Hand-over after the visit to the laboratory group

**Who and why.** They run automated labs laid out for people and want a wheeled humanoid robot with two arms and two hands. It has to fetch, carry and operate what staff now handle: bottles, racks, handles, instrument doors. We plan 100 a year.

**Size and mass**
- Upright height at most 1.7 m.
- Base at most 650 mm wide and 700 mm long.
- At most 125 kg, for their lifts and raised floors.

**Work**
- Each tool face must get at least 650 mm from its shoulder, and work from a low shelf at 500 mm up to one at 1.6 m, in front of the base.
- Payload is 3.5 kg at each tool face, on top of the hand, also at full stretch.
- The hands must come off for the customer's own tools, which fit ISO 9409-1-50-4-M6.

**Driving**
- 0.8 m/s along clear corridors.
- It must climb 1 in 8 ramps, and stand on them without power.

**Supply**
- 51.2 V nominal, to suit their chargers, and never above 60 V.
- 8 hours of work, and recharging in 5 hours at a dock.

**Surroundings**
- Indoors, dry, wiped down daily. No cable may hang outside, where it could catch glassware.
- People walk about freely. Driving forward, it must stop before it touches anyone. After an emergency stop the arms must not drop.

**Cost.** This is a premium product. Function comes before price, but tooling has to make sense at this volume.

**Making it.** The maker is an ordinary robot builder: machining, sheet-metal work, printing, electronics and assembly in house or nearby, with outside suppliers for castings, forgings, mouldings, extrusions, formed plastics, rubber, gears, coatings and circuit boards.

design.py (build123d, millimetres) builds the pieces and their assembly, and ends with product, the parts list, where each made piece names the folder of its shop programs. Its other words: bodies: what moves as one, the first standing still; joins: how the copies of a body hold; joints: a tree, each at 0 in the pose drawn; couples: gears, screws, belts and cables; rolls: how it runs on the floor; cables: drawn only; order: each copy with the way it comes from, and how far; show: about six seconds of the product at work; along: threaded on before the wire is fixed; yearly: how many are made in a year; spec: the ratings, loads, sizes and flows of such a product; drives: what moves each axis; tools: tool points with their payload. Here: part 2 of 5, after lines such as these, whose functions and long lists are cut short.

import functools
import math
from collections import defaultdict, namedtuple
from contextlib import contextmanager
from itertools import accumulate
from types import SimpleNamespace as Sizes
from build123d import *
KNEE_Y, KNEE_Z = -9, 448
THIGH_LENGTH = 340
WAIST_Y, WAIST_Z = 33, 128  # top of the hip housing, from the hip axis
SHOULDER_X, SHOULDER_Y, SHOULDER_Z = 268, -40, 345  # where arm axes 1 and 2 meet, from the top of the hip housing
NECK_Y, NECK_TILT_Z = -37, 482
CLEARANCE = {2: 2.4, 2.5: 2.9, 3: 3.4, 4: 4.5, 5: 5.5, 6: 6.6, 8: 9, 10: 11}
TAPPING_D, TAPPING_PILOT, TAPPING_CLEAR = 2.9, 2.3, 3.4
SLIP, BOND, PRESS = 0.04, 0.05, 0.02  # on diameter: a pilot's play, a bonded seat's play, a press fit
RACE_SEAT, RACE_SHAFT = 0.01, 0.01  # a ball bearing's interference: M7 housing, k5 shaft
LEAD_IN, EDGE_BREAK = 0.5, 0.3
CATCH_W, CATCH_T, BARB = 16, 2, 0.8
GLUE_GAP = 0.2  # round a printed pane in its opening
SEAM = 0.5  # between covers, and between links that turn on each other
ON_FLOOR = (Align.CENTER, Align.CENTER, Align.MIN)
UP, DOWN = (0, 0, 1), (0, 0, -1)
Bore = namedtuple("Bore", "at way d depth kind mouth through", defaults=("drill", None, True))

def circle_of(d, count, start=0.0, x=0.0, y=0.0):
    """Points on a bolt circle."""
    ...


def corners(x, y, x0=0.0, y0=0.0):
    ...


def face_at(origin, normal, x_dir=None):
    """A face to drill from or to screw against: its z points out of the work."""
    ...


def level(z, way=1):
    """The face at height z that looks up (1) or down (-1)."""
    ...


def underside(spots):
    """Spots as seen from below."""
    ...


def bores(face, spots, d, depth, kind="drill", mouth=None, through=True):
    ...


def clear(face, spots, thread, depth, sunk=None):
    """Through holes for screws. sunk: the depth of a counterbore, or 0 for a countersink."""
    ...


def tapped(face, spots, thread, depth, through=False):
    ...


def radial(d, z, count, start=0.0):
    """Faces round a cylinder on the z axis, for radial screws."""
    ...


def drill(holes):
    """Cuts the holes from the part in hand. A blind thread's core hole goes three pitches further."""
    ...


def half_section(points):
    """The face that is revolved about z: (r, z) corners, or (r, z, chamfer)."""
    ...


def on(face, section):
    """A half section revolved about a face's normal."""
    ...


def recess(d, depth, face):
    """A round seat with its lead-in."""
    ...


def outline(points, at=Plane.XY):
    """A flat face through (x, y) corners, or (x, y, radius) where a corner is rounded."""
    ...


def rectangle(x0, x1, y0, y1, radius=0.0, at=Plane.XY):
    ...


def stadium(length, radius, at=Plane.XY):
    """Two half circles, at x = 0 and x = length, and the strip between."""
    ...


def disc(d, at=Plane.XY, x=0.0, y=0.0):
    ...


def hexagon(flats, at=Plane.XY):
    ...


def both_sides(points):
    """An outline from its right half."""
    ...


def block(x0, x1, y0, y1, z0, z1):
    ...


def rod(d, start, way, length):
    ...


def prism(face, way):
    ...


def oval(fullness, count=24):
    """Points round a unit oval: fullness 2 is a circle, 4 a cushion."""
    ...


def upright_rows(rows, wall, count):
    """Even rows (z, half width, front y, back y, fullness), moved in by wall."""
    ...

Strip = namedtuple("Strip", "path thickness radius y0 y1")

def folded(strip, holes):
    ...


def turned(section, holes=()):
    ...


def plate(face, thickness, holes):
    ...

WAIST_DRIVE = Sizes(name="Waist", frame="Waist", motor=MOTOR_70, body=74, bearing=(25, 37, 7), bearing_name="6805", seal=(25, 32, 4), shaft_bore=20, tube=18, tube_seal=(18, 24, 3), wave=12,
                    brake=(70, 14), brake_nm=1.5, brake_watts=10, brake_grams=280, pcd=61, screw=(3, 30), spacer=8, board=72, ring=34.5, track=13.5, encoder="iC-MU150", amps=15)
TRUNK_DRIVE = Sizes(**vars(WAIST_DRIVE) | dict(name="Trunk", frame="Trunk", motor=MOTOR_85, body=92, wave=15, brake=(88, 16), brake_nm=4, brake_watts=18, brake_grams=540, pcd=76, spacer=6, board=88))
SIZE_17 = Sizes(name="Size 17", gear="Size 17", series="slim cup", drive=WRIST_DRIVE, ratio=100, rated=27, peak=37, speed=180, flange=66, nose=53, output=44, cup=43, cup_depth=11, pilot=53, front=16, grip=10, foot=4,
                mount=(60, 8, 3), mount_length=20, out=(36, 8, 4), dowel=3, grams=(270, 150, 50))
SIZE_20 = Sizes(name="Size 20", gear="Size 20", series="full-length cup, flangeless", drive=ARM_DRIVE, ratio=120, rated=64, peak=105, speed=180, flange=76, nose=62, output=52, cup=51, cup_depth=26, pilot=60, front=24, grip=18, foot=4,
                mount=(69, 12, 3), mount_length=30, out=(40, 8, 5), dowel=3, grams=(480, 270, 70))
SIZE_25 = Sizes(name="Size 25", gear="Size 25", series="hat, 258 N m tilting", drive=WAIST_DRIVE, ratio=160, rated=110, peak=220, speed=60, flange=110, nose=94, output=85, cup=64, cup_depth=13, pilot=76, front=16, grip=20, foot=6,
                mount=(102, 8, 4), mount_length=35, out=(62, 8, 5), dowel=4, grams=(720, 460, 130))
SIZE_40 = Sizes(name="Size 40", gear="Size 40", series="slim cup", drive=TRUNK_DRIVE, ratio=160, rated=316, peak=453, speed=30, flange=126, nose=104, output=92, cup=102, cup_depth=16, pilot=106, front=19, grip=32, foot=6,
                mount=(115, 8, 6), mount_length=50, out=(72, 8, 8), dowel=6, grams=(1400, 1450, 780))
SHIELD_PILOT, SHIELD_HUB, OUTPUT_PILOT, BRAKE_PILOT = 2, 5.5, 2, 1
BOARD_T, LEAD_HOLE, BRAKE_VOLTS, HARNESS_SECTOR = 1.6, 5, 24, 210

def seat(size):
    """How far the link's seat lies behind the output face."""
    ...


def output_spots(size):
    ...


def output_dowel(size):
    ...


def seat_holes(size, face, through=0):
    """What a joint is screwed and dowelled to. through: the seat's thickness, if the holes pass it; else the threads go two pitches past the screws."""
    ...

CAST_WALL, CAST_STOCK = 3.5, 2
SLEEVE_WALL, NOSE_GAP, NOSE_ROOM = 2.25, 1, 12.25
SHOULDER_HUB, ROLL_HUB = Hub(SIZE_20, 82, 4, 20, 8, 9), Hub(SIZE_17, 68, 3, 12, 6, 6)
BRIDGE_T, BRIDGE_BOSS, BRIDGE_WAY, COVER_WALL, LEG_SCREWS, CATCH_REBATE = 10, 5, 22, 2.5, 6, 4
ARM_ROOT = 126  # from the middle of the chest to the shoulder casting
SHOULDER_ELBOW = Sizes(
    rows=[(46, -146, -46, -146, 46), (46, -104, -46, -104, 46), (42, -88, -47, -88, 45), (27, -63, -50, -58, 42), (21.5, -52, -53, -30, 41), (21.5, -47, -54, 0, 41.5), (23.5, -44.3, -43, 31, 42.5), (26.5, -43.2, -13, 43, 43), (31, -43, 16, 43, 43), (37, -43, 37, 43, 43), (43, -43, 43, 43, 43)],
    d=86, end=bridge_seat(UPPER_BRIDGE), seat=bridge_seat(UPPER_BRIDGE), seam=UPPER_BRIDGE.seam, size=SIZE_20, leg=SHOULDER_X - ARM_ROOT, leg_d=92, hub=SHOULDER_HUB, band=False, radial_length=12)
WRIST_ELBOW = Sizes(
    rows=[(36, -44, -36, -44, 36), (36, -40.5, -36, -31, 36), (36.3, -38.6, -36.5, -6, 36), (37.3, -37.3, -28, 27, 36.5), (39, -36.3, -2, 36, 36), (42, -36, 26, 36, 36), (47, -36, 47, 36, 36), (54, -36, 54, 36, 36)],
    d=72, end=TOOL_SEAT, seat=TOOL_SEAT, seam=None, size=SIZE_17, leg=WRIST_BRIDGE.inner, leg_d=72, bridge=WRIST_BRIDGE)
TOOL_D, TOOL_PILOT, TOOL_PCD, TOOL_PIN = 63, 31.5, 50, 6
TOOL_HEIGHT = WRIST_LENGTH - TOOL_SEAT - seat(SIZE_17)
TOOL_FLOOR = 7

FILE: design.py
def tool_flange_section():
    """z = 0 lies on the last joint's output."""
    r, pilot, skirt = WRIST_ELBOW.d / 2, (SIZE_17.output + SLIP) / 2, SEAM - seat(SIZE_17)
    return [(7, 0), (pilot, 0), (pilot, -OUTPUT_PILOT, 0.3), (r - SLEEVE_WALL, -OUTPUT_PILOT), (r - SLEEVE_WALL, skirt), (r, skirt, 0.3), (r, TOOL_HEIGHT - 7, 2), (TOOL_D / 2, TOOL_HEIGHT - 7), (TOOL_D / 2, TOOL_HEIGHT, LEAD_IN),
            (TOOL_PILOT / 2, TOOL_HEIGHT, LEAD_IN), (TOOL_PILOT / 2, TOOL_HEIGHT - 6), (7, TOOL_HEIGHT - 6, 1)]


def tool_flange_holes():
    top = level(TOOL_HEIGHT)
    holes = clear(top, output_spots(SIZE_17), 4, TOOL_HEIGHT, TOOL_HEIGHT - TOOL_FLOOR) + [Bore(Vector(*output_dowel(SIZE_17)[0], 0), Vector(UP), SIZE_17.dowel + 0.1, 5, through=False)]
    return holes + tapped(top, circle_of(TOOL_PCD, 4, 45), 6, 11) + bores(top, [(TOOL_PCD / 2, 0)], TOOL_PIN, 6, "ream", through=False)


def make_tool_flange():
    return turned(tool_flange_section(), tool_flange_holes())


# ================================================================ hands
# A finger link runs along +x from its knuckle, whose pin lies along y; the palm side is +z.
FINGER_W, FINGER_T, FINGER_PITCH = 23, 19, 32
PROXIMAL, DISTAL, THUMB_BASE = 55, 56, 34
KNUCKLE_CLEAR = 12  # from a pin to the shoulder of either link
KNUCKLE_PIN, PIN_FIT, PIN_SCREW = 4, 0.04, (2, 6)  # hexagon bar h11, across flats, never oversize; a set screw in one cheek of its fork holds it
DRIVE_W, DRIVE_T, DRIVE_L, GEAR_CASE, WHEEL_HUB = 14, 15, 40, 20, 13  # worm gearmotor
DRIVE_SCREWS = [(16, -4), (16, 4)]
FORK_GAP, CORNER = DRIVE_W + 0.6, 3.5
# A link is closed all round, so that its pad lies on metal; the drive slides in from the shoulder
POCKET_W, POCKET_T, POCKET_END, POCKET_CORNER = DRIVE_W + 0.1, DRIVE_T + 0.1, GEAR_CASE + 1, 1.6
POCKET_RELIEFS = corners(DRIVE_W / 2 - 0.9, DRIVE_T / 2 - 0.9)  # for the worm box's sharp edges
MOTOR_BORE, MOTOR_BORE_Z, LEAD_GROOVE = 14, -0.8, (7.6, 0.6)  # the flat leads pass under the drive, in a groove of this width and depth
THUMB_WAY_D, THUMB_WAY_Z = 6, -3  # for the thumb's leads, from fork to fork of its base
CHEEK = (FINGER_W + FORK_GAP) / 4  # from a link's middle to the middle of either cheek
PADS, PAD_W, PAD_T = {"proximal": ("Finger pad", 23, 20), "distal": ("Fingertip pad", 15, 34)}, 19, 1.5  # name, start, length
TIP_GROOVE, TIP_HOLE = (DISTAL - 18, 1.5, 0.5), (DISTAL - 7, 2)  # across the back: place, width, depth; through the sides
SIDE_GROOVE, SIDE_HOLE, SIDE_HOLE_DEPTH = 23, (32, 2), 2.5  # in both sides of a fingertip
THUMB_MOUNT_L, THUMB_MOUNT_SCREWS = 58, [(50, -6), (50, 6)]

# The hand stands on the tool face along +z, with its palm toward +y.
ADAPTER_T, ADAPTER_SPIGOT, ADAPTER_REACH, ADAPTER_WAY = 11, 22, 13, 12
PALM_W, PALM_T, PALM_L, PALM_WALL, LID_T = 90, 30, 62, 3.5, 2.5
PALM_POCKET = (-41, 41, 16, PALM_L - 5.5)
KNUCKLE_Y, KNUCKLE_Z, KNUCKLE_ROUND = (FINGER_T - PALM_T) / 2, PALM_L + KNUCKLE_CLEAR + 2, 8
LID_SCREWS = [(side * 39, 8) for side in (-1, 1)] + [(side * 16, PALM_L - 2.8) for side in (-1, 1)]
HAND_BOARD, HAND_BOARD_SCREWS, HAND_SPACER = (74, 36), [(-32, 0), (32, 0)], 5
HAND_BOARD_Y = PALM_WALL + HAND_SPACER - PALM_T / 2
HAND_INLET, HAND_SOCKETS = (0, -8.5), [(x, 9.5) for x in (-31, -21, -5, 5, 21, 31)] + [(x, 2.5) for x in (-20, 0, 20)]
PALM_CORNER_HOLES = [(side * (PALM_W / 2 - 4.5), PALM_L - 4) for side in (-1, 1)]
THUMB_X, THUMB_Z = 33, 30
FINGER_WAY_Y, FINGER_WAY_D, CAMERA_WAY, CAMERA_WAY_D = -8, 6, (0, 16), 8
LID_WAY_X, LID_WAY_Z, LID_WAY_D = THUMB_X - 7.5, THUMB_Z + THUMB_WAY_Z, 6  # under the thumb's worm box
LID_WINDOW, LID_WINDOW_Z, PALM_CAMERA = (20, 5), 49, (26, 8, 6)
CAMERA = (90, 25, 25)  # depth camera with two M3 holes in its back
CAMERA_SCREWS, PROJECTOR_X = [(-22.5, 0), (22.5, 0)], 4
WRIST_CAMERA_Y, BRACKET_Z, BRACKET_SCREWS = -44, 0.5, [(-20, 11), (20, 11)]
CAMERA_SLEEVE = -WRIST_CAMERA_Y - (PALM_T + CAMERA[1]) / 2 - 2 - GLUE_GAP  # from the bracket to the camera, round its lead


def side_view(width):
    """The plane in which a link's side is drawn, at its +y face."""
    return Plane.XZ.offset(-width / 2)


def finger_outline(kind):
    half = FINGER_T / 2
    tip = {"proximal": [(PROXIMAL + half, -half, half), (PROXIMAL + half, half, half)],
           "distal": [(DRIVE_L + 2, -half, 20), (DISTAL, -half + 4, 6), (DISTAL, half, 7)],
           "mount": [(THUMB_MOUNT_L, -half, 2), (THUMB_MOUNT_L, half, 5)]}[kind]
    return [(KNUCKLE_CLEAR, -half), *tip, (KNUCKLE_CLEAR, half)]


def finger_shoulder():
    """Looks toward the knuckle; its own y is the link's z."""
    return Plane((KNUCKLE_CLEAR, 0, 0), (0, -1, 0), (-1, 0, 0))


def finger_pockets():
    """For the worm box, and for the leads under it."""
    width, depth = LEAD_GROOVE
    return [rectangle(-POCKET_W / 2, POCKET_W / 2, -POCKET_T / 2, POCKET_T / 2, POCKET_CORNER, finger_shoulder()), rectangle(-width / 2, width / 2, -DRIVE_T / 2 - depth, -3, POCKET_CORNER, finger_shoulder())]


def motor_bore(kind):
    """In the first link it runs on to the fork, for the next drive's lead."""
    end = PROXIMAL - KNUCKLE_CLEAR + CORNER if kind == "proximal" else DRIVE_L + 1
    return bores(finger_shoulder(), [(0, MOTOR_BORE_Z)], MOTOR_BORE, end - KNUCKLE_CLEAR, through=kind == "proximal")


def fork_slot(length):
    return rectangle(length - KNUCKLE_CLEAR, length + FINGER_T, -FORK_GAP / 2, FORK_GAP / 2, CORNER, Plane.XY.offset(-FINGER_T / 2 - 1))


def drive_screw_face():
    return Plane((0, -FINGER_W / 2, 0), (1, 0, 0), (0, -1, 0))


def pin_screw_hole(face):
    """Down to a flat of the pin."""
    return tapped(face, [(0, 0)], PIN_SCREW[0], FINGER_T / 2 - 1)


def fork_screw_face(x=PROXIMAL, way=1):
    """On a fork's cheek, over its pin: on the palm side (1) or the back (-1)."""
    return face_at((x, CHEEK, way * FINGER_T / 2), (0, 0, way))


def finger_holes(kind):
    holes = clear(drive_screw_face(), DRIVE_SCREWS, 2, (FINGER_W - POCKET_W) / 2 + 0.5, 0)
    if kind == "proximal":
        return holes + bores(drive_screw_face(), [(PROXIMAL, 0)], KNUCKLE_PIN + 0.1, FINGER_W) + pin_screw_hole(fork_screw_face())
    if kind == "mount":
        return holes + tapped(level(-FINGER_T / 2, -1), THUMB_MOUNT_SCREWS, 3, 7)
    (x, z), sides = SIDE_HOLE, (-1, 1)
    return holes + bores(drive_screw_face(), [TIP_HOLE], 2.5, FINGER_W) + [Bore(Vector(x, side * FINGER_W / 2, z), Vector(0, -side, 0), 2.5, SIDE_HOLE_DEPTH, through=False) for side in sides]


def make_finger_link(kind):
    with BuildPart() as link:
        extrude(outline(finger_outline(kind), side_view(FINGER_W)), FINGER_W, dir=(0, -1, 0))
        extrude(finger_pockets(), KNUCKLE_CLEAR - POCKET_END, mode=Mode.SUBTRACT)
        extrude([disc(2 * POCKET_CORNER, finger_shoulder(), *spot) for spot in POCKET_RELIEFS], KNUCKLE_CLEAR - POCKET_END, mode=Mode.SUBTRACT)
        drill(motor_bore(kind))
        drill(finger_holes(kind))
        if kind == "distal":
            x, width, depth = TIP_GROOVE
            add(block(x - width / 2, x + width / 2, -FINGER_W, FINGER_W, -FINGER_T, depth - FINGER_T / 2), mode=Mode.SUBTRACT)
            with Locations([(SIDE_GROOVE, side * FINGER_W / 2) for side in (-1, 1)]):
                Box(width, 2 * depth, 2 * FINGER_T, mode=Mode.SUBTRACT)
        if kind == "proximal":
            extrude(fork_slot(PROXIMAL), FINGER_T + 2, mode=Mode.SUBTRACT)
            extrude(hexagon(KNUCKLE_PIN + PIN_FIT, side_view(FINGER_W).shift_origin((PROXIMAL, FINGER_W / 2, 0))), FINGER_W, dir=(0, -1, 0), mode=Mode.SUBTRACT)
    return link.part


def thumb_base_pins():
    """The faces that its two pins, square to each other, go in by."""
    return [Plane((0, 0, FINGER_W / 2), (1, 0, 0), UP), Plane((THUMB_BASE, -FINGER_W / 2, 0), (1, 0, 0), (0, -1, 0))]


def thumb_base_views():
    """Its outline seen along each pin."""
    half, wide, middle = FINGER_T / 2 - 0.3, FINGER_W / 2, THUMB_BASE / 2
    root = [(-half, half, half), (-half, -half, half), (middle - 4, -half, 6), (middle + 1, -wide), (THUMB_BASE + half + 1, -wide), (THUMB_BASE + half + 1, wide), (middle + 1, wide), (middle - 4, half, 6)]
    return root, [(THUMB_BASE - x, *rest) for x, *rest in root]


def thumb_base_slot():
    return rectangle(-FINGER_T, KNUCKLE_CLEAR, -FORK_GAP / 2, FORK_GAP / 2, CORNER, Plane.XZ)


def thumb_root_screw_face(way):
    return face_at((0, way * FINGER_T / 2, CHEEK), (0, way, 0))


def thumb_base_screw_holes():
    """At the root, one for each hand."""
    return [hole for face in (thumb_root_screw_face(-1), thumb_root_screw_face(1), fork_screw_face(THUMB_BASE, -1)) for hole in pin_screw_hole(face)]


def thumb_base_way():
    return bores(Plane((THUMB_BASE - KNUCKLE_CLEAR + 1, 0, THUMB_WAY_Z), (0, 1, 0), (1, 0, 0)), [(0, 0)], THUMB_WAY_D, THUMB_BASE - 2 * KNUCKLE_CLEAR + 2)


def make_thumb_base():
    root, tip = thumb_base_views()
    with BuildPart() as base:
        extrude(outline(root), FINGER_W / 2 + 1, both=True)
        extrude(outline(tip, Plane.XZ), FINGER_W, both=True, mode=Mode.INTERSECT)
        extrude(fork_slot(THUMB_BASE), FINGER_W + 2, mode=Mode.SUBTRACT)
        extrude(thumb_base_slot(), FINGER_W, both=True, mode=Mode.SUBTRACT)
        for face in thumb_base_pins():
            drill(bores(face, [(0, 0)], KNUCKLE_PIN + 0.1, FINGER_W))
            extrude(hexagon(KNUCKLE_PIN + PIN_FIT, face), -FINGER_W, mode=Mode.SUBTRACT)
        drill(thumb_base_screw_holes() + thumb_base_way())
    return base.part


def knuckle_pin_section():
    """What the lathe leaves of the bar: a lead-in at each end."""
    half, nose = FINGER_W / 2, KNUCKLE_PIN / 2 - LEAD_IN
    return [(0, -half), (nose, -half), (nose + 1, 1 - half), (nose + 1, half - 1), (nose, half), (0, half)]


def make_knuckle_pin():
    with BuildPart() as pin:
        extrude(hexagon(KNUCKLE_PIN), FINGER_W / 2, both=True)
        revolve(half_section(knuckle_pin_section()), Axis.Z, mode=Mode.INTERSECT)
    return pin.part


def finger_pad_outline(kind):
    return rectangle(0, PADS[kind][2], -PAD_W / 2, PAD_W / 2, 3)


def make_finger_pad(kind):
    with BuildPart() as pad:
        extrude(finger_pad_outline(kind), PAD_T)
    return pad.part


def knuckle_drive_holes():
    return tapped(Plane((0, -DRIVE_W / 2, 0), (1, 0, 0), (0, -1, 0)), DRIVE_SCREWS, 2, 6.5)


def make_knuckle_drive():
    """Worm box with its potentiometer and the wheel's two bearings, spur stages and motor."""
    r = DRIVE_T / 2
    with BuildPart() as case:
        extrude(outline([(-r, r, r), (-r, -r, r), (GEAR_CASE, -r), (GEAR_CASE, r)], side_view(DRIVE_W)), DRIVE_W, dir=(0, -1, 0))
        add(rod(DRIVE_W - 1, (GEAR_CASE, 0, -0.5), (1, 0, 0), DRIVE_L - GEAR_CASE))
        add(rod(WHEEL_HUB + 0.1, (0, -DRIVE_W, 0), (0, 1, 0), 2 * DRIVE_W), mode=Mode.SUBTRACT)
        drill(knuckle_drive_holes())
    return case.part


def make_knuckle_wheel():
    with BuildPart() as wheel:
        extrude(disc(WHEEL_HUB), DRIVE_W / 2 + 0.2, both=True)
        extrude(hexagon(KNUCKLE_PIN + PIN_FIT), DRIVE_W, both=True, mode=Mode.SUBTRACT)
    return wheel.part


def hand_adapter_section():
    """Mates with the ISO 9409-1-50-4-M6 tool face."""
    pilot, spigot, top = (TOOL_PILOT - SLIP) / 2, (ADAPTER_SPIGOT - SLIP) / 2, ADAPTER_T + ADAPTER_REACH
    return [(ADAPTER_WAY / 2, -3, 0.5), (pilot, -3, LEAD_IN), (pilot, 0), (TOOL_D / 2 + 3, 0, 0.5), (TOOL_D / 2 + 3, ADAPTER_T, 2), (spigot, ADAPTER_T), (spigot, top, LEAD_IN), (ADAPTER_WAY / 2, top, 0.5)]


def palm_screw_faces(z):
    return [Plane((0, side * PALM_T / 2, z), (1, 0, 0), (0, side, 0)) for side in (-1, 1)]


def hand_adapter_holes():
    holes = clear(level(ADAPTER_T), circle_of(TOOL_PCD, 4, 45), 6, ADAPTER_T, 6.5) + bores(level(ADAPTER_T), [(TOOL_PCD / 2, 0)], TOOL_PIN + 0.1, ADAPTER_T)
    return holes + [hole for face in radial(ADAPTER_SPIGOT, ADAPTER_T + 7, 2, 90) for hole in tapped(face, [(0, 0)], 4, (ADAPTER_SPIGOT - ADAPTER_WAY) / 2 + 0.7, True)]


def make_hand_adapter():
    return turned(hand_adapter_section(), hand_adapter_holes())


def palm_face(y):
    """Looks toward +y; its x and y are the hand's -x and z."""
    return Plane((0, y, 0), (-1, 0, 0), (0, 1, 0))


def palm_back():
    return Plane((0, -PALM_T / 2, 0), (1, 0, 0), (0, -1, 0))


def palm_outline():
    """Seen from the palm: a fork for each finger."""
    top, a, b, points = KNUCKLE_Z + FINGER_T / 2, FINGER_W / 2, FORK_GAP / 2, []
    for x in (FINGER_PITCH, 0, -FINGER_PITCH):
        points += [(x + a, PALM_L, CORNER), (x + a, top), (x + b, top), (x + b, PALM_L, CORNER), (x - b, PALM_L, CORNER), (x - b, top), (x - a, top), (x - a, PALM_L, CORNER)]
    shoulder = [(PALM_W / 2, PALM_L), (FINGER_PITCH + a, PALM_L + 6)]
    return [(-PALM_W / 2, 0, 5), (PALM_W / 2, 0, 5), *shoulder, *points[1:-1], *((-x, z) for x, z in reversed(shoulder))]


def palm_side():
    """Seen from the thumb: (y, z)."""
    front, top = KNUCKLE_Y + FINGER_T / 2, KNUCKLE_Z + FINGER_T / 2
    return [(-PALM_T / 2, -1), (PALM_T / 2, -1), (PALM_T / 2, PALM_L), (front, PALM_L), (front, top, KNUCKLE_ROUND), (-PALM_T / 2, top, KNUCKLE_ROUND)]


def palm_pin_face():
    return Plane((PALM_W / 2, KNUCKLE_Y, KNUCKLE_Z), UP, (1, 0, 0))


def palm_fork_screw_face(x):
    return face_at((x + CHEEK, KNUCKLE_Y + FINGER_T / 2, KNUCKLE_Z), (0, 1, 0))


def hand_board_middle():
    return (PALM_POCKET[2] + PALM_POCKET[3]) / 2


def palm_holes():
    holes = bores(level(0, -1), [(0, 0)], ADAPTER_SPIGOT, PALM_POCKET[2] + 2, "ream") + [hole for face in palm_screw_faces(7) for hole in clear(face, [(0, 0)], 4, (PALM_T - ADAPTER_SPIGOT) / 2 + 0.5, 0)]
    holes += tapped(palm_face(PALM_T / 2), LID_SCREWS, 3, 7) + tapped(palm_back(), BRACKET_SCREWS, 3, 7) + bores(palm_back(), [CAMERA_WAY], CAMERA_WAY_D, PALM_WALL + 3)
    holes += tapped(palm_back(), [(x, hand_board_middle()) for x, _ in HAND_BOARD_SCREWS], 2.5, PALM_WALL, True)
    holes += bores(level(PALM_L), [(x, FINGER_WAY_Y) for x in (-FINGER_PITCH, 0, FINGER_PITCH)], FINGER_WAY_D, PALM_L - PALM_POCKET[3] + 1)
    holes += tapped(palm_back(), PALM_CORNER_HOLES, 2.5, 4) + [hole for x in (-FINGER_PITCH, 0, FINGER_PITCH) for hole in pin_screw_hole(palm_fork_screw_face(x))]
    return holes + bores(palm_pin_face(), [(0, 0)], KNUCKLE_PIN + 0.1, PALM_W)


def palm_pocket(y):
    return rectangle(*PALM_POCKET, 5.5, palm_face(y))


def make_palm():
    with BuildPart() as palm:
        extrude(outline(palm_outline(), Plane.XZ), PALM_T / 2 + 1, both=True)
        extrude(outline(palm_side(), Plane.YZ), PALM_W, both=True, mode=Mode.INTERSECT)
        extrude(palm_pocket(PALM_T / 2), PALM_WALL - PALM_T, mode=Mode.SUBTRACT)
        drill(palm_holes())
        extrude(hexagon(KNUCKLE_PIN + PIN_FIT, palm_pin_face()), -PALM_W, mode=Mode.SUBTRACT)
    return palm.part


def palm_lid_outline():
    """Its two lugs reach between the fingers."""
    x, z = LID_SCREWS[-1]
    edge = PALM_L - 2
    return outline(both_sides([(PALM_W / 2, 0, 5), (PALM_W / 2, edge, 4), (x + 4.2, edge), (x + 4.2, z + 4.2, 4), (x - 4.2, z + 4.2, 4), (x - 4.2, edge)]))


def palm_lid_holes():
    """Drilled for a thumb on either side, so that both hands share it."""
    top = level(LID_T)
    thumbs = [(side * (THUMB_X - x), THUMB_Z + y) for x, y in THUMB_MOUNT_SCREWS for side in (-1, 1)]
    return clear(top, LID_SCREWS + thumbs, 3, LID_T) + bores(top, [(side * LID_WAY_X, LID_WAY_Z) for side in (-1, 1)], LID_WAY_D, LID_T)


def palm_lid_window():
    return rectangle(-LID_WINDOW[0] / 2, LID_WINDOW[0] / 2, LID_WINDOW_Z - LID_WINDOW[1] / 2, LID_WINDOW_Z + LID_WINDOW[1] / 2, 2)


def make_palm_lid():
    with BuildPart() as lid:
        extrude(palm_lid_outline(), LID_T)
        extrude(palm_lid_window(), LID_T, mode=Mode.SUBTRACT)
        drill(palm_lid_holes())
    return lid.part


def make_grommet(hole, length, wall, sleeve=0.0):
    """Its flange lies on z = 0; a sleeve may rise from it."""
    r, flange = hole / 2 + 0.05, 1.5 * wall
    top = [(r, flange), (r, sleeve), (r - wall, sleeve, wall / 2)] if sleeve else [(r - wall, flange, wall / 2)]
    return turned([(r - wall, -length), (r, -length, 0.2), (r, 0), (r + wall + 0.5, 0), (r + wall + 0.5, flange), *top])


def make_small_unit(size):
    """A camera or microphone module that is bonded in place"""
    with BuildPart() as unit:
        extrude(rectangle(-size[0] / 2, size[0] / 2, -size[1] / 2, size[1] / 2, 1), size[2])
    return unit.part

def make_hand_board():
    return plate(rectangle(-HAND_BOARD[0] / 2, HAND_BOARD[0] / 2, -HAND_BOARD[1] / 2, HAND_BOARD[1] / 2, 4), BOARD_T, bores(level(BOARD_T), HAND_BOARD_SCREWS, 2.7, BOARD_T))


# z = 0 lies on the back of the hand, x runs toward the fingers.
CAMERA_BRACKET = Strip([(23, 1), (1, 1), (1, -WRIST_CAMERA_Y - PALM_T / 2 + 12)], 2, 2, -30, 30)


def camera_bracket_face():
    return Plane((0, 0, -WRIST_CAMERA_Y - PALM_T / 2), (0, 1, 0), (-1, 0, 0))


def camera_bracket_holes():
    return clear(level(2), [(z - BRACKET_Z, x) for x, z in BRACKET_SCREWS], 3, 2) + bores(level(2), [(CAMERA_WAY[1] - BRACKET_Z, 0)], CAMERA_WAY_D, 2) + clear(camera_bracket_face(), CAMERA_SCREWS, 3, 2)


def make_camera_bracket():
    return folded(CAMERA_BRACKET, camera_bracket_holes())


def depth_camera_holes():
    return tapped(level(0, -1), CAMERA_SCREWS, 3, 5)


def make_depth_camera():
    """It looks along +z."""
    with BuildPart() as camera:
        with BuildSketch():
            SlotOverall(*CAMERA[:2])
        extrude(amount=CAMERA[2])
        chamfer(camera.edges().group_by(Axis.Z)[-1], 1)
        drill(bores(level(CAMERA[2]), [(-32, 0), (-18, 0), (PROJECTOR_X, 0), (32, 0)], 9, 0.6) + depth_camera_holes())
    return camera.part


# ================================================================ pedestal, thigh and hip
# The two housings are cast about their joint's axis, x, and parted at x = 0.
TRUNK_OUTPUT, IDLER_FACE, IDLER_BORE, IDLER_RING = 76, -60, 96, 7.5
TRUNK_SEAT = TRUNK_OUTPUT - seat(SIZE_40)
HOUSING_WALL, HOUSING_EDGE, HOUSING_DRAFT = 6.5, 9, 1
IDLER_SCREWS, IDLER_FLANGE, IDLER_FLANGE_T = (108, 6, 30), 120, 5
IDLER_BEARING = (60, 78, 10)
DECK_Z, DECK_T = 205, 10
PEDESTAL = Sizes(half=60, r=70, foot=DECK_Z + DECK_T - KNEE_Z, floor=20)
PEDESTAL_SCREWS, PEDESTAL_WAY = corners(40, 62, 0, -18), (60, -18)
PEDESTAL_DOWELS, PEDESTAL_DOWEL = [(0, y) for _, y in PEDESTAL_SCREWS[:2]], 8
HIP_HOUSING = Sizes(half=66, r=67, top_half=47, roof=12)
WAIST_SCREWS, WAIST_WAY = (84, 8, 22.5), WAIST_DRIVE.body + 1
WAIST_DOWELS = circle_of(WAIST_SCREWS[0], 2, 90)
WAIST_NECK, WAIST_FOOT, WAIST_FLANGE_T, WAIST_SUNK = 92, 28, 9, 4.5


def tangent_corner(r, a, b, radius):
    """Where the tangents to a circle at two angles meet, rounded by radius."""
    reach, middle = r / math.cos(math.radians(b - a) / 2), math.radians(a + b) / 2
    return (reach * math.cos(middle), reach * math.sin(middle), radius)


def pedestal_side(wall):
    """(y, z): a leaning front, a round back."""
    r, low, lean = PEDESTAL.r - wall, PEDESTAL.foot + (PEDESTAL.floor if wall else -4), math.radians(10)
    front = -r / math.cos(lean) + low * math.tan(lean)
    return [(front, low), (r, low), tangent_corner(r, 0, 90, r), tangent_corner(r, 90, 170, 54 - wall)]


def hip_side(wall):
    """(y, z): a round belly, from which front and back rise to the waist."""
    r, top = HIP_HOUSING.r - wall, WAIST_Z + (-HIP_HOUSING.roof if wall else 4)
    back, throat = (WAIST_Y + 48.5 - wall, top), (WAIST_Y - 50 + wall, 84 - wall / 3)
    start, end = (math.degrees(math.atan2(z, y) + way * math.acos(r / math.hypot(y, z))) for (y, z), way in ((throat, 1), (back, -1)))
    return [tangent_corner(r, start, 240, r), tangent_corner(r, 240, end + 360, r), back, (WAIST_Y - 47.5 + wall, top), (*throat, 60 + wall)]


def hip_front(wall):
    half, top = HIP_HOUSING.half - wall, HIP_HOUSING.top_half - wall
    return both_sides([(half, -80), (half, 50, 70 - wall), (top, 104, 60 + wall), (top, WAIST_Z + 6)])


@functools.cache
def housing_body(hip, wall=0):
    side = outline(hip_side(wall) if hip else pedestal_side(wall), Plane.YZ)
    half = (HIP_HOUSING if hip else PEDESTAL).half
    with BuildPart() as body:
        extrude(side, half + 2 if hip else half - wall, both=True, taper=0 if wall else HOUSING_DRAFT)
        if hip:
            extrude(outline(hip_front(wall), Plane.XZ), 100, both=True, mode=Mode.INTERSECT)
        box = body.part.bounding_box()
        open_end = box.max.Z if hip else box.min.Z
        flanks = [face for face in body.faces() if abs(face.normal_at().X) > 0.7]
        rims = [edge for face in flanks for edge in face.edges() if sum(edge in other.edges() for other in flanks) == 1 and abs(edge.center().Z - open_end) > 1.5]
        fillet(rims, 4 if wall else HOUSING_EDGE)
    return body.part.solid()


def along_x(section):
    return on(Plane.YZ, half_section(section))


@functools.cache
def housing_room(hip):
    """What the core leaves hollow, with stock in the bores."""
    body, flange, idler = TRUNK_DRIVE.body / 2 - CAST_STOCK, SIZE_40.flange / 2 + 0.5 - CAST_STOCK, IDLER_BORE / 2 - CAST_STOCK
    seat_ring = along_x([(body, TRUNK_SEAT + CAST_STOCK), (64.5, TRUNK_SEAT + CAST_STOCK), (64.5, TRUNK_SEAT - 17), (body, TRUNK_SEAT - 12)])
    idler_ring = along_x([(idler, -70), (64.5, -70), (64.5, IDLER_FACE + IDLER_RING + 1), (idler, IDLER_FACE + IDLER_RING)])
    mouths = [along_x([(0, TRUNK_SEAT + CAST_STOCK), (flange, TRUNK_SEAT + CAST_STOCK), (flange, 72), (0, 72)]), rod(2 * idler, (-72, 0, 0), (1, 0, 0), 30)]
    mouths.append(rod(WAIST_DRIVE.body - 2 * CAST_STOCK, (0, WAIST_Y, WAIST_Z - 20), UP, 28) if hip else rod(PEDESTAL_WAY[0], (0, PEDESTAL_WAY[1], PEDESTAL.foot - 8), UP, 40))
    return housing_body(hip, HOUSING_WALL).cut(seat_ring, idler_ring).fuse(*mouths)


def housing_cuts(hip):
    body, flange, low = TRUNK_DRIVE.body / 2, SIZE_40.flange / 2 + 0.5, TRUNK_SEAT - 14
    drive_side = along_x([(0, low), (body, low), (body, TRUNK_SEAT, LEAD_IN), (flange, TRUNK_SEAT), (flange, 80), (0, 80)])
    idler_side = along_x([(0, IDLER_FACE + IDLER_RING + 1), (IDLER_BORE / 2, IDLER_FACE + IDLER_RING + 1), (IDLER_BORE / 2, IDLER_FACE, LEAD_IN), (IDLER_FLANGE / 2 + 0.5, IDLER_FACE), (IDLER_FLANGE / 2 + 0.5, -80), (0, -80)])
    if not hip:
        return [drive_side, idler_side, block(-80, 80, -130, 90, PEDESTAL.foot - 10, PEDESTAL.foot)]
    waist = half_section([(0, -HIP_HOUSING.roof - 1), (WAIST_WAY / 2, -HIP_HOUSING.roof - 1), (WAIST_WAY / 2, 0, LEAD_IN), (90, 0), (90, 10), (0, 10)])
    return [drive_side, idler_side, on(Plane((0, WAIST_Y, WAIST_Z)), waist)]


def idler_face():
    return Plane((IDLER_FACE, 0, 0), (0, 1, 0), (-1, 0, 0))


def trunk_joint_face(hip, x):
    """Turned so that the free sector of the joint's board lies toward the harness: up at the hip, down at the knee."""
    return Plane(Plane.YZ.offset(x).location * Rot(0, 0, HARNESS_SECTOR + (90 if hip else -90)))


def housing_holes(hip):
    holes = seat_holes(SIZE_40, trunk_joint_face(hip, TRUNK_SEAT)) + tapped(idler_face(), circle_of(*IDLER_SCREWS), 4, IDLER_RING + 1, True)
    if hip:
        top = Plane((0, WAIST_Y, WAIST_Z))
        return holes + tapped(top, circle_of(*WAIST_SCREWS), 4, 8) + bores(top, WAIST_DOWELS, SIZE_25.dowel, 7, "ream", through=False)
    foot = level(PEDESTAL.foot, -1)
    return holes + tapped(foot, underside(PEDESTAL_SCREWS), 10, PEDESTAL.floor, True) + bores(foot, underside(PEDESTAL_DOWELS), PEDESTAL_DOWEL, PEDESTAL.floor, "ream")


def make_housing(hip):
    with BuildPart() as casting:
        add(housing_body(hip))
        add(housing_room(hip), mode=Mode.SUBTRACT)
        add(housing_cuts(hip), mode=Mode.SUBTRACT)
        drill(housing_holes(hip))
    return casting.part


def waist_foot_section():
    """z = 0 lies on the hip housing. It carries the waist joint's wide bearing inside the torso, and lifts that joint's plugs clear of the hip's drive"""
    bore, neck, r, under = WAIST_DRIVE.body / 2, WAIST_NECK / 2, SIZE_25.flange / 2, WAIST_FOOT - WAIST_FLANGE_T
    return [(bore, 0, LEAD_IN), (neck, 0, LEAD_IN), (neck, under), (r, under, 1), (r, WAIST_FOOT, LEAD_IN), (bore, WAIST_FOOT, 1)]


def waist_foot_holes():
    top = level(WAIST_FOOT)
    return seat_holes(SIZE_25, top, WAIST_FLANGE_T) + clear(top, circle_of(*WAIST_SCREWS), 4, WAIST_FOOT, WAIST_SUNK) + bores(top, WAIST_DOWELS, SIZE_25.dowel, WAIST_FOOT, "ream")


def make_waist_foot():
    return turned(waist_foot_section(), waist_foot_holes())


# The thigh stands along +z from the knee.
THIGH_HALF, THIGH_R, THIGH_EDGE, SHELL_WALL, SHELL_GAP = 99.5, 68, 20, 2.5, 0.3
THIGH_PLATE_X, THIGH_PLATE_T, THIGH_PLATE_R = TRUNK_OUTPUT - OUTPUT_PILOT, 18, 56
RIB_Y, RIB_T, RIB_Z = 36, 12, (95, 230)
RIB_SCREWS = (110, 162.5, 215)
THIGH_POCKET, THIGH_POCKET_DEPTH = (66, THIGH_LENGTH - 66, -24, 24), 12
SHELL_SCREWS = (85, 255)  # along the thigh
SHELL_SCREW_Y, SIDE_COVER_R, SIDE_OPENING_R = 41, 47, 35
KNEE_NOTCH, KNEE_NOTCH_TOPS, HIP_NOTCH = PEDESTAL.half + 2, {True: 39, False: 77}, HIP_HOUSING.half + 3
HIP_FLOOR, SCOOP, SCOOP_SLOPE, SHELL_STANDOFF = THIGH_LENGTH - 71, 32, 0.42, 5
SIDE_COVER_NEST = Rot(0, 0, 45)  # it lies across the printer's room
SIDE_CATCHES, SIDE_LIP, SIDE_SLIT = (90, 250), 6, 40  # at each catch the lip is slit from the cover, and bends as a bridge
HARNESS_CLAMPS, HARNESS_CLAMP, HARNESS_GRIP, HARNESS_SCREWS = (52, THIGH_LENGTH - 52), (10, 54, 6), 0.3, [(0, -22), (0, 22)]
# The harness, side by side from the front: each power feed is two single cores of 1.5 mm2, and the bus a twisted pair as thick; the others are sheathed cables
CORE, TRUNK_CABLE, LANE_GAP = 2.4, 4, 0.2
HARNESS = {"right plus": CORE, "right minus": CORE, "stop": TRUNK_CABLE, "Ethernet": TRUNK_CABLE, "19 V": TRUNK_CABLE, "left plus": CORE, "left minus": CORE}
CHAIN = {"plus": CORE, "minus": CORE, "bus": CORE}
SHELL_DRAFT = 1.3  # formed shells are parted along their sides and lean in from there


def idler_stub_section():
    """z = 0 lies on the housing; the bearing is bonded where it comes to lie, free of end load; the harness passes through"""
    shoulder, bore, race = THIGH_PLATE_X + IDLER_FACE + 1.5, IDLER_BEARING[0] / 2 - 4, (IDLER_BEARING[0] - BOND) / 2
    pilot = (IDLER_BORE - SLIP) / 2
    return [(pilot - 4, -3), (pilot, -3, LEAD_IN), (pilot, 0), (IDLER_FLANGE / 2, 0), (IDLER_FLANGE / 2, IDLER_FLANGE_T, LEAD_IN), (race + 2, IDLER_FLANGE_T), (race + 2, shoulder), (race, shoulder),
            (race, shoulder + IDLER_BEARING[2] + 1, LEAD_IN), (bore, shoulder + IDLER_BEARING[2] + 1, 1), (bore, shoulder - 1), (bore + 3, shoulder - 4), (bore + 3, 1, 2), (pilot - 4, 1)]


def idler_stub_holes():
    return clear(level(IDLER_FLANGE_T), circle_of(*IDLER_SCREWS), 4, IDLER_FLANGE_T, 0)


def make_idler_stub():
    return turned(idler_stub_section(), idler_stub_holes())


def thigh_plate_outline(at=Plane.XY):
    return stadium(THIGH_LENGTH, THIGH_PLATE_R, at)


def harness_screws():
    return [(at + x, y) for at in HARNESS_CLAMPS for x, y in HARNESS_SCREWS]


def lanes(cables):
    """The middle of each, as they lie side by side about 0."""
    ends = list(accumulate(d + LANE_GAP for d in cables.values()))
    return {name: end - (d + LANE_GAP + ends[-1]) / 2 for (name, d), end in zip(cables.items(), ends)}


def make_harness_clamp():
    """Its way steps to each cable's thickness, less the grip: it holds them side by side, so that they twist only in the joints"""
    cables, length = HARNESS | CHAIN, HARNESS_CLAMP[0]
    with BuildPart() as clamp:
        Box(*HARNESS_CLAMP, align=ON_FLOOR)
        for name, y in lanes(cables).items():
            with Locations((0, y)):
                Box(length, cables[name] + 3 * LANE_GAP, cables[name] - HARNESS_GRIP, align=ON_FLOOR, mode=Mode.SUBTRACT)
        drill(clear(level(HARNESS_CLAMP[2]), HARNESS_SCREWS, 3, HARNESS_CLAMP[2], 0))
    return clamp.part


def thigh_plate_holes(driven):
    top = level(THIGH_PLATE_T)
    holes = clear(top, [(x, side * RIB_Y) for x in RIB_SCREWS for side in (-1, 1)], 6, THIGH_PLATE_T, 7) + tapped(top, [(x, side * SHELL_SCREW_Y) for x in SHELL_SCREWS for side in (-1, 1)], 3, 7.5)
    if not driven:
        return holes + tapped(top, harness_screws(), 3, 7.5)
    for end in (0, THIGH_LENGTH):
        holes += clear(top, [(end + x, y) for x, y in thigh_turned(output_spots(SIZE_40))], 8, THIGH_PLATE_T, 8.5)
        holes += bores(top, [(end + x, y) for x, y in thigh_turned(output_dowel(SIZE_40))], SIZE_40.dowel + 0.1, THIGH_PLATE_T)
    return holes


def thigh_turned(spots):
    """A joint's bolt pattern in the driven plate's frame."""
    return [(y, -x) for x, y in spots]


def thigh_pocket():
    return rectangle(*THIGH_POCKET, 12, Plane.XY.offset(THIGH_PLATE_T))


def thigh_plate_seats(driven):
    """Diameter and depth of the seat at each end, and the bore through it."""
    return (SIZE_40.output + SLIP, OUTPUT_PILOT, 30) if driven else (IDLER_BEARING[1] - RACE_SEAT, IDLER_BEARING[2] + 2, IDLER_BEARING[1] - 5)


def make_thigh_plate(driven):
    """Along +x from the knee; z = 0 is its inner face"""
    seat_d, seat_depth, bore = thigh_plate_seats(driven)
    with BuildPart() as piece:
        extrude(thigh_plate_outline(), THIGH_PLATE_T)
        extrude(thigh_pocket(), -THIGH_POCKET_DEPTH, mode=Mode.SUBTRACT)
        for end in (0, THIGH_LENGTH):
            add(recess(seat_d, seat_depth, Plane((end, 0, 0), (1, 0, 0), DOWN)), mode=Mode.SUBTRACT)
            extrude(disc(bore, x=end), THIGH_PLATE_T, mode=Mode.SUBTRACT)
        drill(thigh_plate_holes(driven))
    return piece.part


def thigh_rib_outline():
    return rectangle(-THIGH_PLATE_X, THIGH_PLATE_X, *RIB_Z)


def thigh_rib_window():
    return rectangle(-45, 45, RIB_Z[0] + 28, RIB_Z[1] - 28, 20)


def thigh_rib_holes():
    return [hole for side in (-1, 1) for hole in tapped(face_at((side * THIGH_PLATE_X, 0, RIB_T / 2), (side, 0, 0)), [(y, 0) for y in RIB_SCREWS], 6, 16)]


def make_thigh_rib():
    with BuildPart() as rib:
        extrude(thigh_rib_outline(), RIB_T)
        extrude(thigh_rib_window(), RIB_T, mode=Mode.SUBTRACT)
        drill(thigh_rib_holes())
    return rib.part


def thigh_side(x):
    """Looks toward +x; its own x runs up the thigh."""
    return Plane((x, 0, 0), UP, (1, 0, 0))


def thigh_flank(y, wall=0.0):
    """How far out the thigh's side lies; it leans in from the seam, for draft."""
    return THIGH_HALF - wall + (SHELL_SCREW_Y - abs(y)) * math.tan(math.radians(SHELL_DRAFT))


@functools.cache
def thigh_body(wall):
    plan = both_sides([(thigh_flank(y, wall), y) for y in (-80, 0, 80)])
    with BuildPart() as body:
        extrude(stadium(THIGH_LENGTH, THIGH_R - wall, thigh_side(0)), THIGH_HALF + 5, both=True)
        extrude(outline(plan), 2 * THIGH_LENGTH, both=True, mode=Mode.INTERSECT)
        fillet([edge for edge in body.edges() if abs(edge.center().X) > 50 and abs(edge.center().Y) > 1], THIGH_EDGE - wall)
    return body.part


def scoop_outline(wall=0.0):
    """The notch for the hip housing, where it meets the front wall."""
    half, low, top = HIP_NOTCH + wall, HIP_FLOOR - SCOOP - 1.1 * wall, THIGH_LENGTH + THIGH_R + 20
    return outline([(-half, top, 10), (-half, low + 13, 10 + wall), (0, low - 6.5, 170), (half, low + 13, 10 + wall), (half, top, 10)], Plane.XZ.offset(THIGH_R - 2))


def thigh_notches(front):
    """Seen from the front: at the knee and at the hip."""
    hip = scoop_outline() if front else rectangle(-HIP_NOTCH, HIP_NOTCH, HIP_FLOOR + 12, THIGH_LENGTH + THIGH_R + 20, 12, Plane.XZ)
    return [rectangle(-KNEE_NOTCH, KNEE_NOTCH, -THIGH_R - 20, KNEE_NOTCH_TOPS[front], 12, Plane.XZ), hip]


def side_opening(side):
    return stadium(THIGH_LENGTH, SIDE_OPENING_R, thigh_side(side * THIGH_HALF))


def thigh_shell_holes(front):
    return [hole for side in (-1, 1) for hole in clear(face_at((side * THIGH_HALF, 0, 0), (side, 0, 0)), [(SHELL_SCREW_Y * (-1 if front else 1), side * z) for z in SHELL_SCREWS], 3, SHELL_WALL, 0)]


def make_thigh_shell(front):
    with BuildPart() as shell:
        add(thigh_body(0))
        add(thigh_body(SHELL_WALL), mode=Mode.SUBTRACT)
        split(bisect_by=Plane.XZ.offset(SHELL_GAP if front else -SHELL_GAP), keep=Keep.TOP if front else Keep.BOTTOM)
        extrude(thigh_notches(front), 2 * THIGH_R, both=True, mode=Mode.SUBTRACT)
        extrude([side_opening(side) for side in (-1, 1)], 2 * SHELL_WALL, both=True, mode=Mode.SUBTRACT)
        drill(thigh_shell_holes(front))
    return shell.part


def hip_notch(wall):
    """Its floor is scooped toward the front."""
    slope = Vector(0, 1, SCOOP_SLOPE)
    return prism(Pos(slope * -10) * scoop_outline(wall), slope * 150).fuse(block(-HIP_NOTCH - wall, HIP_NOTCH + wall, -70, 70, HIP_FLOOR - wall, THIGH_LENGTH + 60))


def make_hip_liner():
    with BuildPart() as liner:
        add(hip_notch(SHELL_WALL))
        add(block(-90, 90, 0.1 + SHELL_WALL - THIGH_R, THIGH_R - 8, 0, THIGH_LENGTH - 25), mode=Mode.INTERSECT)
        add(hip_notch(0), mode=Mode.SUBTRACT)
        extrude(stadium(100, SIZE_40.flange / 2 + 1, Plane((0, 0, THIGH_LENGTH), (0, 1, 0), (1, 0, 0))), 90, both=True, mode=Mode.SUBTRACT)
    return liner.part


def make_standoff():
    """z = 0 lies on the plate that it is screwed into."""
    with BuildPart() as standoff:
        extrude(hexagon(5.5), SHELL_STANDOFF)
        extrude(disc(3), -6)
        extrude(disc(3, Plane.XY.offset(SHELL_STANDOFF)), 0.5 - SHELL_STANDOFF, mode=Mode.SUBTRACT)
    return standoff.part


def make_side_cover():
    """From the knee, at 45 degrees between +x and +y; z = 0 lies on the shells."""
    r, hold = SIDE_OPENING_R - 0.2, 0.3 - SHELL_WALL
    barb = [(r - 1, hold), (r, hold), (SIDE_OPENING_R + BARB, hold - 1), (SIDE_OPENING_R + BARB, hold - 1.4), (r, -SIDE_LIP), (r - 1, -SIDE_LIP)]
    with BuildPart() as lip:  # it locates the cover in the shells' opening
        extrude(stadium(THIGH_LENGTH, r, Plane.XY.offset(1.2)), -SIDE_LIP - 1.2)
        extrude(stadium(THIGH_LENGTH, r - CATCH_T, Plane.XY.offset(1.2)), -SIDE_LIP - 1.2, mode=Mode.SUBTRACT)
        for x in SIDE_CATCHES:
            add(block(x - SIDE_SLIT / 2, x + SIDE_SLIT / 2, -SIDE_COVER_R, SIDE_COVER_R, -1, 5), mode=Mode.SUBTRACT)
            extrude([outline([(way * y, z) for y, z in barb], Plane.YZ.offset(x)) for way in (-1, 1)], CATCH_W / 2, both=True)
    with BuildPart() as flat_cover:
        extrude(stadium(THIGH_LENGTH, SIDE_COVER_R, Plane.XY.offset(-1)), 3.6)
        chamfer(flat_cover.edges().group_by(Axis.Z)[-1], 0.8)
        extrude(outline([(-60, -2), (60, -2), *((y, thigh_flank(y) - THIGH_HALF + 0.3) for y in (60, 0, -60))], Plane.YZ), 2 * THIGH_LENGTH, both=True, mode=Mode.SUBTRACT)
        add(lip.part)
    with BuildPart() as cover:
        add(flat_cover.solid().moved(SIDE_COVER_NEST))
    return cover.part


# ================================================================ torso
# The origin is the top of the hip housing, on the waist axis.
# Rows: z, half width, front y, back y, fullness.
TORSO_ROWS = [(8, 54, -58, 52, 3), (12, 68, -73, 57, 3), (21, 81, -86, 60, 3.2), (35, 90, -98, 63, 3.6), (51, 98, -104, 64, 3.6), (113, 118, -117, 67, 3.7), (208, 141, -132, 70, 3.7), (286, 150, -138, 68, 3.7),
              (345, 152, -131, 60, 3.6), (376, 151, -113, 46, 3.4), (392, 143, -100, 34, 3.2), (402, 124, -89, 22, 3), (408, 92, -82, 12, 2.8), (411, 56, -74, 0, 2.6)]
CHEST_Y, CHEST_Z = -128, 258  # the crease across the chest, at its middle
CHEST_FACETS = ((-7, 2600), (7.5, 700))  # above and below it: lean, and radius across
SHOULDER_HOLE, WAIST_HOLE = SHOULDER_ELBOW.leg_d + 4, WAIST_NECK + 3
COLLAR_HALF, COLLAR_BACK, COLLAR_LOW, COLLAR_CORNER = 58, 24, 362, 22
VENT_X, VENT_Y, VENT_Z, VENT_PITCH, VENT_HOLE, VENT_ROWS, VENT_COLUMNS = 130, -5, 82, 9.5, 4, 8, 7
GRILLE_BACK, GRILLE_Z = 33, (72, 190)  # the arched grille round the vents reaches back from the shells' seam
STOP_Z, PANEL_HOLE, WELL_D = 300, 22.5, 9

WAIST_OUTPUT = WAIST_FOOT + seat(SIZE_25)
WAIST_PLATE_Z, WAIST_PLATE_T, FRAME_X, FRAME_T = WAIST_OUTPUT - OUTPUT_PILOT, 14, 50, 10
FRAME_FRONT, FRAME_BACK, FRAME_TOP, BRACE_T = -70, 45, 394, 5
WAIST_PLATE_SCREWS = (-39, -21, -3, 15, 33)
NECK_PLATE_T, NECK_PLATE_Z, NECK_PLATE_REACH, NECK_PLATE_SCREWS = 8, 384, 44, (-38, 38)
BRACE_SCREWS = (110, 230)
CHEST_BOSSES, BACK_WELLS = corners(78, 20, 0, 198), corners(38, 40, 0, 180)
FOOT_FLANGE, FOOT_FLANGE_T, FOOT_SCREWS, FOOT_PILOT = 100, 7, (88, 6, 0), 64
SHOULDER_OUTPUT = ARM_ROOT + SHOULDER_HUB.skirt
FOOT_TURNS = {-1: 120, 1: 240}  # the plugs of the first joints stand clear of the neck's servo
FOOT_LENGTH = SHOULDER_OUTPUT - seat(SIZE_20) - FRAME_X - FRAME_T
AI_COMPUTER, AI_PLACE = (104, 104, 62), (-13, 195)
SPEAKER, SPEAKER_PLACE = (56, 56, 26), (-14, 115)
NECK_CONVERTER = (74, 74, 13)  # outside the right frame plate, level with the computer and under the driver's way to the chest's screws


def chest_facets(wall):
    """What two shallow cylinders take off the front."""
    cuts = []
    for lean, radius in CHEST_FACETS:
        way = Vector(0, -math.sin(math.radians(lean)), math.cos(math.radians(lean)))
        start = Plane(Vector(0, CHEST_Y + wall, CHEST_Z) - way * 300, (1, 0, 0), way)
        sag = radius - math.sqrt(radius**2 - 170**2)
        edges = [Edge.make_three_point_arc((-170, sag), (0, 0), (170, sag)), *Wire.make_polygon([(170, sag), (170, -80), (-170, -80), (-170, sag)], close=False).edges()]
        cuts.append(prism(start * Face(Wire(edges)), way * 520))
    return cuts


def torso_points(z, half, front, back, fullness):
    """Round a section. Sides, top and bottom lean in from the seam, for draft."""
    points, low, high = [], TORSO_ROWS[0][0], TORSO_ROWS[-1][0]
    for u, v in oval(fullness, 40):
        depth = v * (back - SHOULDER_Y if v > 0 else SHOULDER_Y - front)
        lean = abs(depth) * math.tan(math.radians(SHELL_DRAFT))
        points.append(Vector(u * (half - lean), SHOULDER_Y + depth, z - lean * (2 * z - low - high) / (high - low)))
    return points


@functools.cache
def torso_body(wall=0.0):
    """The torso's outside, or with wall its inside."""
    rows, sections = upright_rows(TORSO_ROWS, 0, 48), []
    grid = [torso_points(*row) for row in rows]
    for k, ring in enumerate(grid):
        if 0 < k < len(grid) - 1:
            normals = [(after - before).cross(above - below).normalized() for before, after, below, above in zip(ring[-1:] + ring, ring[1:] + ring[:1], grid[k - 1], grid[k + 1])]
            ring = [p - n * wall for p, n in zip(ring, normals)]
            ring[0].Y = ring[20].Y = SHOULDER_Y
        else:
            (z, half, front, back, fullness), inward = rows[k], 0.45 * wall
            ring = [p + Vector(0, 0, -wall if k else wall) for p in torso_points(z, half - inward, front + inward, back - inward, fullness)]
        sections.append(Wire([Edge.make_spline(half, parameters=[float(i) for i in range(21)]) for half in (ring[:21], ring[20:] + ring[:1])]))
    ends = [Face(Wire([half, Edge.make_line(half @ 1, half @ 0)])) for section in (sections[0], sections[-1]) for half in section.edges()]
    return Solid(Shell([*Shell.make_loft(sections).faces(), *ends])).fix().cut(*chest_facets(wall))


def collar_views(grow):
    """What the collar takes of the torso's skin, from the front and from above."""
    half = COLLAR_HALF + grow
    return rectangle(-half, half, COLLAR_LOW - grow, 445, COLLAR_CORNER + grow, Plane.XZ), rectangle(-half, half, -190, COLLAR_BACK + grow, 30 + grow, Plane.XY.offset(385))


def collar_region(grow, front):
    view = collar_views(grow)[not front]
    return prism(Pos(0, SHOULDER_Y + 1) * view, (0, -120, 0)) if front else prism(view, (0, 0, 40)) & block(-90, 90, SHOULDER_Y - 1, 90, 0, 450)


def vent_holes(side):
    rows = [VENT_Z + VENT_PITCH * k for k in range(VENT_ROWS)]
    spots = [(VENT_Y + VENT_PITCH * (j - VENT_COLUMNS / 2 + 0.5), z) for z in rows for j in range(VENT_COLUMNS) if z < rows[-1] or 0 < j < VENT_COLUMNS - 1]
    return [Bore(Vector(side * VENT_X, y, z), Vector(-side, 0, 0), VENT_HOLE, 40) for y, z in spots]


def grille_outline(grow):
    """(y, z); it runs on past the seam."""
    front, back, low, top = SHOULDER_Y - 20, GRILLE_BACK + grow, GRILLE_Z[0] - grow, GRILLE_Z[1] + grow
    return outline([(front, low, 9), (back, low, 9 + grow), (back, top, 42 + grow), (front, top, 42)], Plane.YZ)


def make_grille(side):
    with BuildPart() as grille:
        add(torso_body() & prism(grille_outline(0), (side * 160, 0, 0)))
        add(torso_body(SHELL_WALL), mode=Mode.SUBTRACT)
        split(bisect_by=Plane.XZ.offset(-SHELL_GAP - SHOULDER_Y), keep=Keep.BOTTOM)
        drill(vent_holes(side))
    return grille.part


def waist_notch(front):
    """The back shell slides over the waist joint."""
    return disc(WAIST_HOLE) if front else stadium(60, WAIST_HOLE / 2, Plane((0, 0, 0), (0, -1, 0), UP))


@functools.cache
def stop_face():
    point, normal = max(torso_body().find_intersection_points(Axis((0, 0, STOP_Z), (0, 1, 0))), key=lambda hit: hit[0].Y)
    return Plane(point, (-1, 0, 0), Vector(0, normal.Y, normal.Z) * math.copysign(1, normal.Y))


def back_shell_holes():
    return [Bore(Vector(x, 76, z), Vector(0, -1, 0), WELL_D, 20) for x, z in BACK_WELLS] + bores(stop_face().offset(1), [(0, 0)], PANEL_HOLE, 6)


def make_torso_shell(front):
    with BuildPart() as shell:
        add(torso_body())
        add(torso_body(SHELL_WALL), mode=Mode.SUBTRACT)
        split(bisect_by=Plane.XZ.offset((SHELL_GAP if front else -SHELL_GAP) - SHOULDER_Y), keep=Keep.TOP if front else Keep.BOTTOM)
        add([collar_region(SEAM, front), rod(SHOULDER_HOLE, (-160, SHOULDER_Y, SHOULDER_Z), (1, 0, 0), 320)], mode=Mode.SUBTRACT)
        extrude(waist_notch(front), 30, dir=UP, mode=Mode.SUBTRACT)
        if not front:
            extrude(grille_outline(GLUE_GAP), 160, both=True, mode=Mode.SUBTRACT)
            drill(back_shell_holes())
    return shell.part


def make_shell_block(front):
    """A frame that is bonded into a torso shell and screwed to its brace"""
    (x, low), (_, high), way = (CHEST_BOSSES if front else BACK_WELLS)[2], (CHEST_BOSSES if front else BACK_WELLS)[3], -1 if front else 1
    face = Plane.XZ.offset(-(FRAME_FRONT if front else FRAME_BACK) - way * BRACE_T)
    with BuildPart() as frame:
        extrude(rectangle(-x, x, low - 1.5, high + 1.5, at=face), 80, dir=(0, way, 0))
        extrude(rectangle(3 - x, x - 3, low + 1.5, high - 1.5, at=face), 80, dir=(0, way, 0), mode=Mode.SUBTRACT)
        extrude([disc(10 if front else WELL_D + 5, face, side * x, z) for side in (-1, 1) for z in (low, high)], 80, dir=(0, way, 0))
        add(torso_body(SHELL_WALL).moved(Pos(0, -0.15 * way)), mode=Mode.INTERSECT)
        if front:
            drill([Bore(face.from_local_coords((*p, 0)), Vector(0, -1, 0), TAPPING_PILOT, 10) for p in CHEST_BOSSES])
        else:
            drill([Bore(face.from_local_coords((*p, -30)), Vector(0, -1, 0), CLEARANCE[4], 31, mouth=(WELL_D, 27)) for p in BACK_WELLS])
    return frame.part


NECK_D, NECK_TOP, NECK_WALL = 76, 462, 3
NECK_FLARE, COLLAR_SCREWS = 4, [(side * x, NECK_Y + y) for x, y in ((30, 40), (39, -32)) for side in (-1, 1)]


def make_collar():
    plate_top = NECK_PLATE_Z + NECK_PLATE_T
    with BuildPart() as room:
        add(torso_body(SHELL_WALL))
        add([rod(8, (x, y, plate_top), UP, 30) for x, y in COLLAR_SCREWS], mode=Mode.SUBTRACT)
    with BuildPart() as collar:
        add(torso_body())
        add(collar_region(0, True).fuse(collar_region(0, False)), mode=Mode.INTERSECT)
        add(room.part, mode=Mode.SUBTRACT)
        drill([Bore(Vector(0, NECK_Y, 430), Vector(DOWN), NECK_D + 2 * NECK_FLARE + 2, 50)] + [Bore(Vector(x, y, plate_top), Vector(UP), TAPPING_PILOT, 10) for x, y in COLLAR_SCREWS])
    return collar.part


def waist_plate_outline():
    return rectangle(-FRAME_X, FRAME_X, -50, FRAME_BACK, 0)


def edge_holes(half, z, spots, thread, depth):
    """Threads in a plate's two x edges."""
    return [hole for side in (-1, 1) for hole in tapped(face_at((side * half, 0, z), (side, 0, 0)), [(y, 0) for y in spots], thread, depth)]


def waist_plate_holes():
    top = level(WAIST_PLATE_T)
    holes = clear(top, output_spots(SIZE_25), 5, WAIST_PLATE_T) + bores(top, output_dowel(SIZE_25), SIZE_25.dowel + 0.1, WAIST_PLATE_T)
    return holes + edge_holes(FRAME_X, WAIST_PLATE_T / 2 + 1, WAIST_PLATE_SCREWS, 6, 12)


def make_waist_plate():
    with BuildPart() as piece:
        extrude(waist_plate_outline(), WAIST_PLATE_T)
        add(recess(SIZE_25.output + SLIP, OUTPUT_PILOT, level(0, -1)), mode=Mode.SUBTRACT)
        Hole(BRIDGE_WAY / 2)
        drill(waist_plate_holes())
    return piece.part


def frame_plate_outline():
    """(y, z) of the torso."""
    return outline([(-50, WAIST_PLATE_Z, 4), (FRAME_BACK, WAIST_PLATE_Z, 4), (FRAME_BACK, 255, 20), (SHOULDER_Y + 52, 310, 20), (SHOULDER_Y + 52, FRAME_TOP, 8), (SHOULDER_Y - 52, FRAME_TOP, 8), (SHOULDER_Y - 52, 305, 20), (FRAME_FRONT, 280, 20), (FRAME_FRONT, 92, 20)])


def frame_plate_windows():
    return [disc(FOOT_PILOT + 0.4, x=SHOULDER_Y, y=SHOULDER_Z), rectangle(-44, 18, 168, 222, 12), rectangle(-48, 14, 256, 282, 12), disc(40, x=SPEAKER_PLACE[0], y=SPEAKER_PLACE[1])]


def unit_screws(size, x=0.0, y=0.0, count=4):
    """The holes in a bought unit's foot."""
    spots = corners(size[0] / 2 - 5, size[1] / 2 - 5, x, y)
    return spots if count == 4 else spots[::3]


def frame_plate_holes():
    top = level(FRAME_T)
    holes = clear(top, [(y, WAIST_PLATE_Z + WAIST_PLATE_T / 2 + 1) for y in WAIST_PLATE_SCREWS], 6, FRAME_T) + clear(top, [(SHOULDER_Y + y, NECK_PLATE_Z + NECK_PLATE_T / 2) for y in NECK_PLATE_SCREWS], 4, FRAME_T)
    holes += tapped(top, circle_of(*FOOT_SCREWS, SHOULDER_Y, SHOULDER_Z), 5, FRAME_T, True) + tapped(top, unit_screws(AI_COMPUTER, *AI_PLACE) + unit_screws(SPEAKER, *SPEAKER_PLACE, 2) + unit_screws(NECK_CONVERTER, *AI_PLACE, 2), 4, FRAME_T, True)
    return holes + [hole for y, way in ((FRAME_FRONT, -1), (FRAME_BACK, 1)) for hole in tapped(face_at((y, 0, FRAME_T / 2), (way, 0, 0)), [(z, 0) for z in BRACE_SCREWS], 5, 10)]

def make_frame_plate():
    with BuildPart() as piece:
        extrude(frame_plate_outline(), FRAME_T)
        extrude(frame_plate_windows(), FRAME_T, mode=Mode.SUBTRACT)
        drill(frame_plate_holes())
    return piece.part


def brace_outline(front):
    edge = FRAME_X + FRAME_T + 2
    return outline(both_sides([(edge, 92, 6), (edge, 150, 10), (88, 165, 8), (88, 250, 8)]) if front else both_sides([(edge, 88, 6), (edge, 250, 6)]))


def brace_window():
    return rectangle(-26, 26, 118, 222, 20)
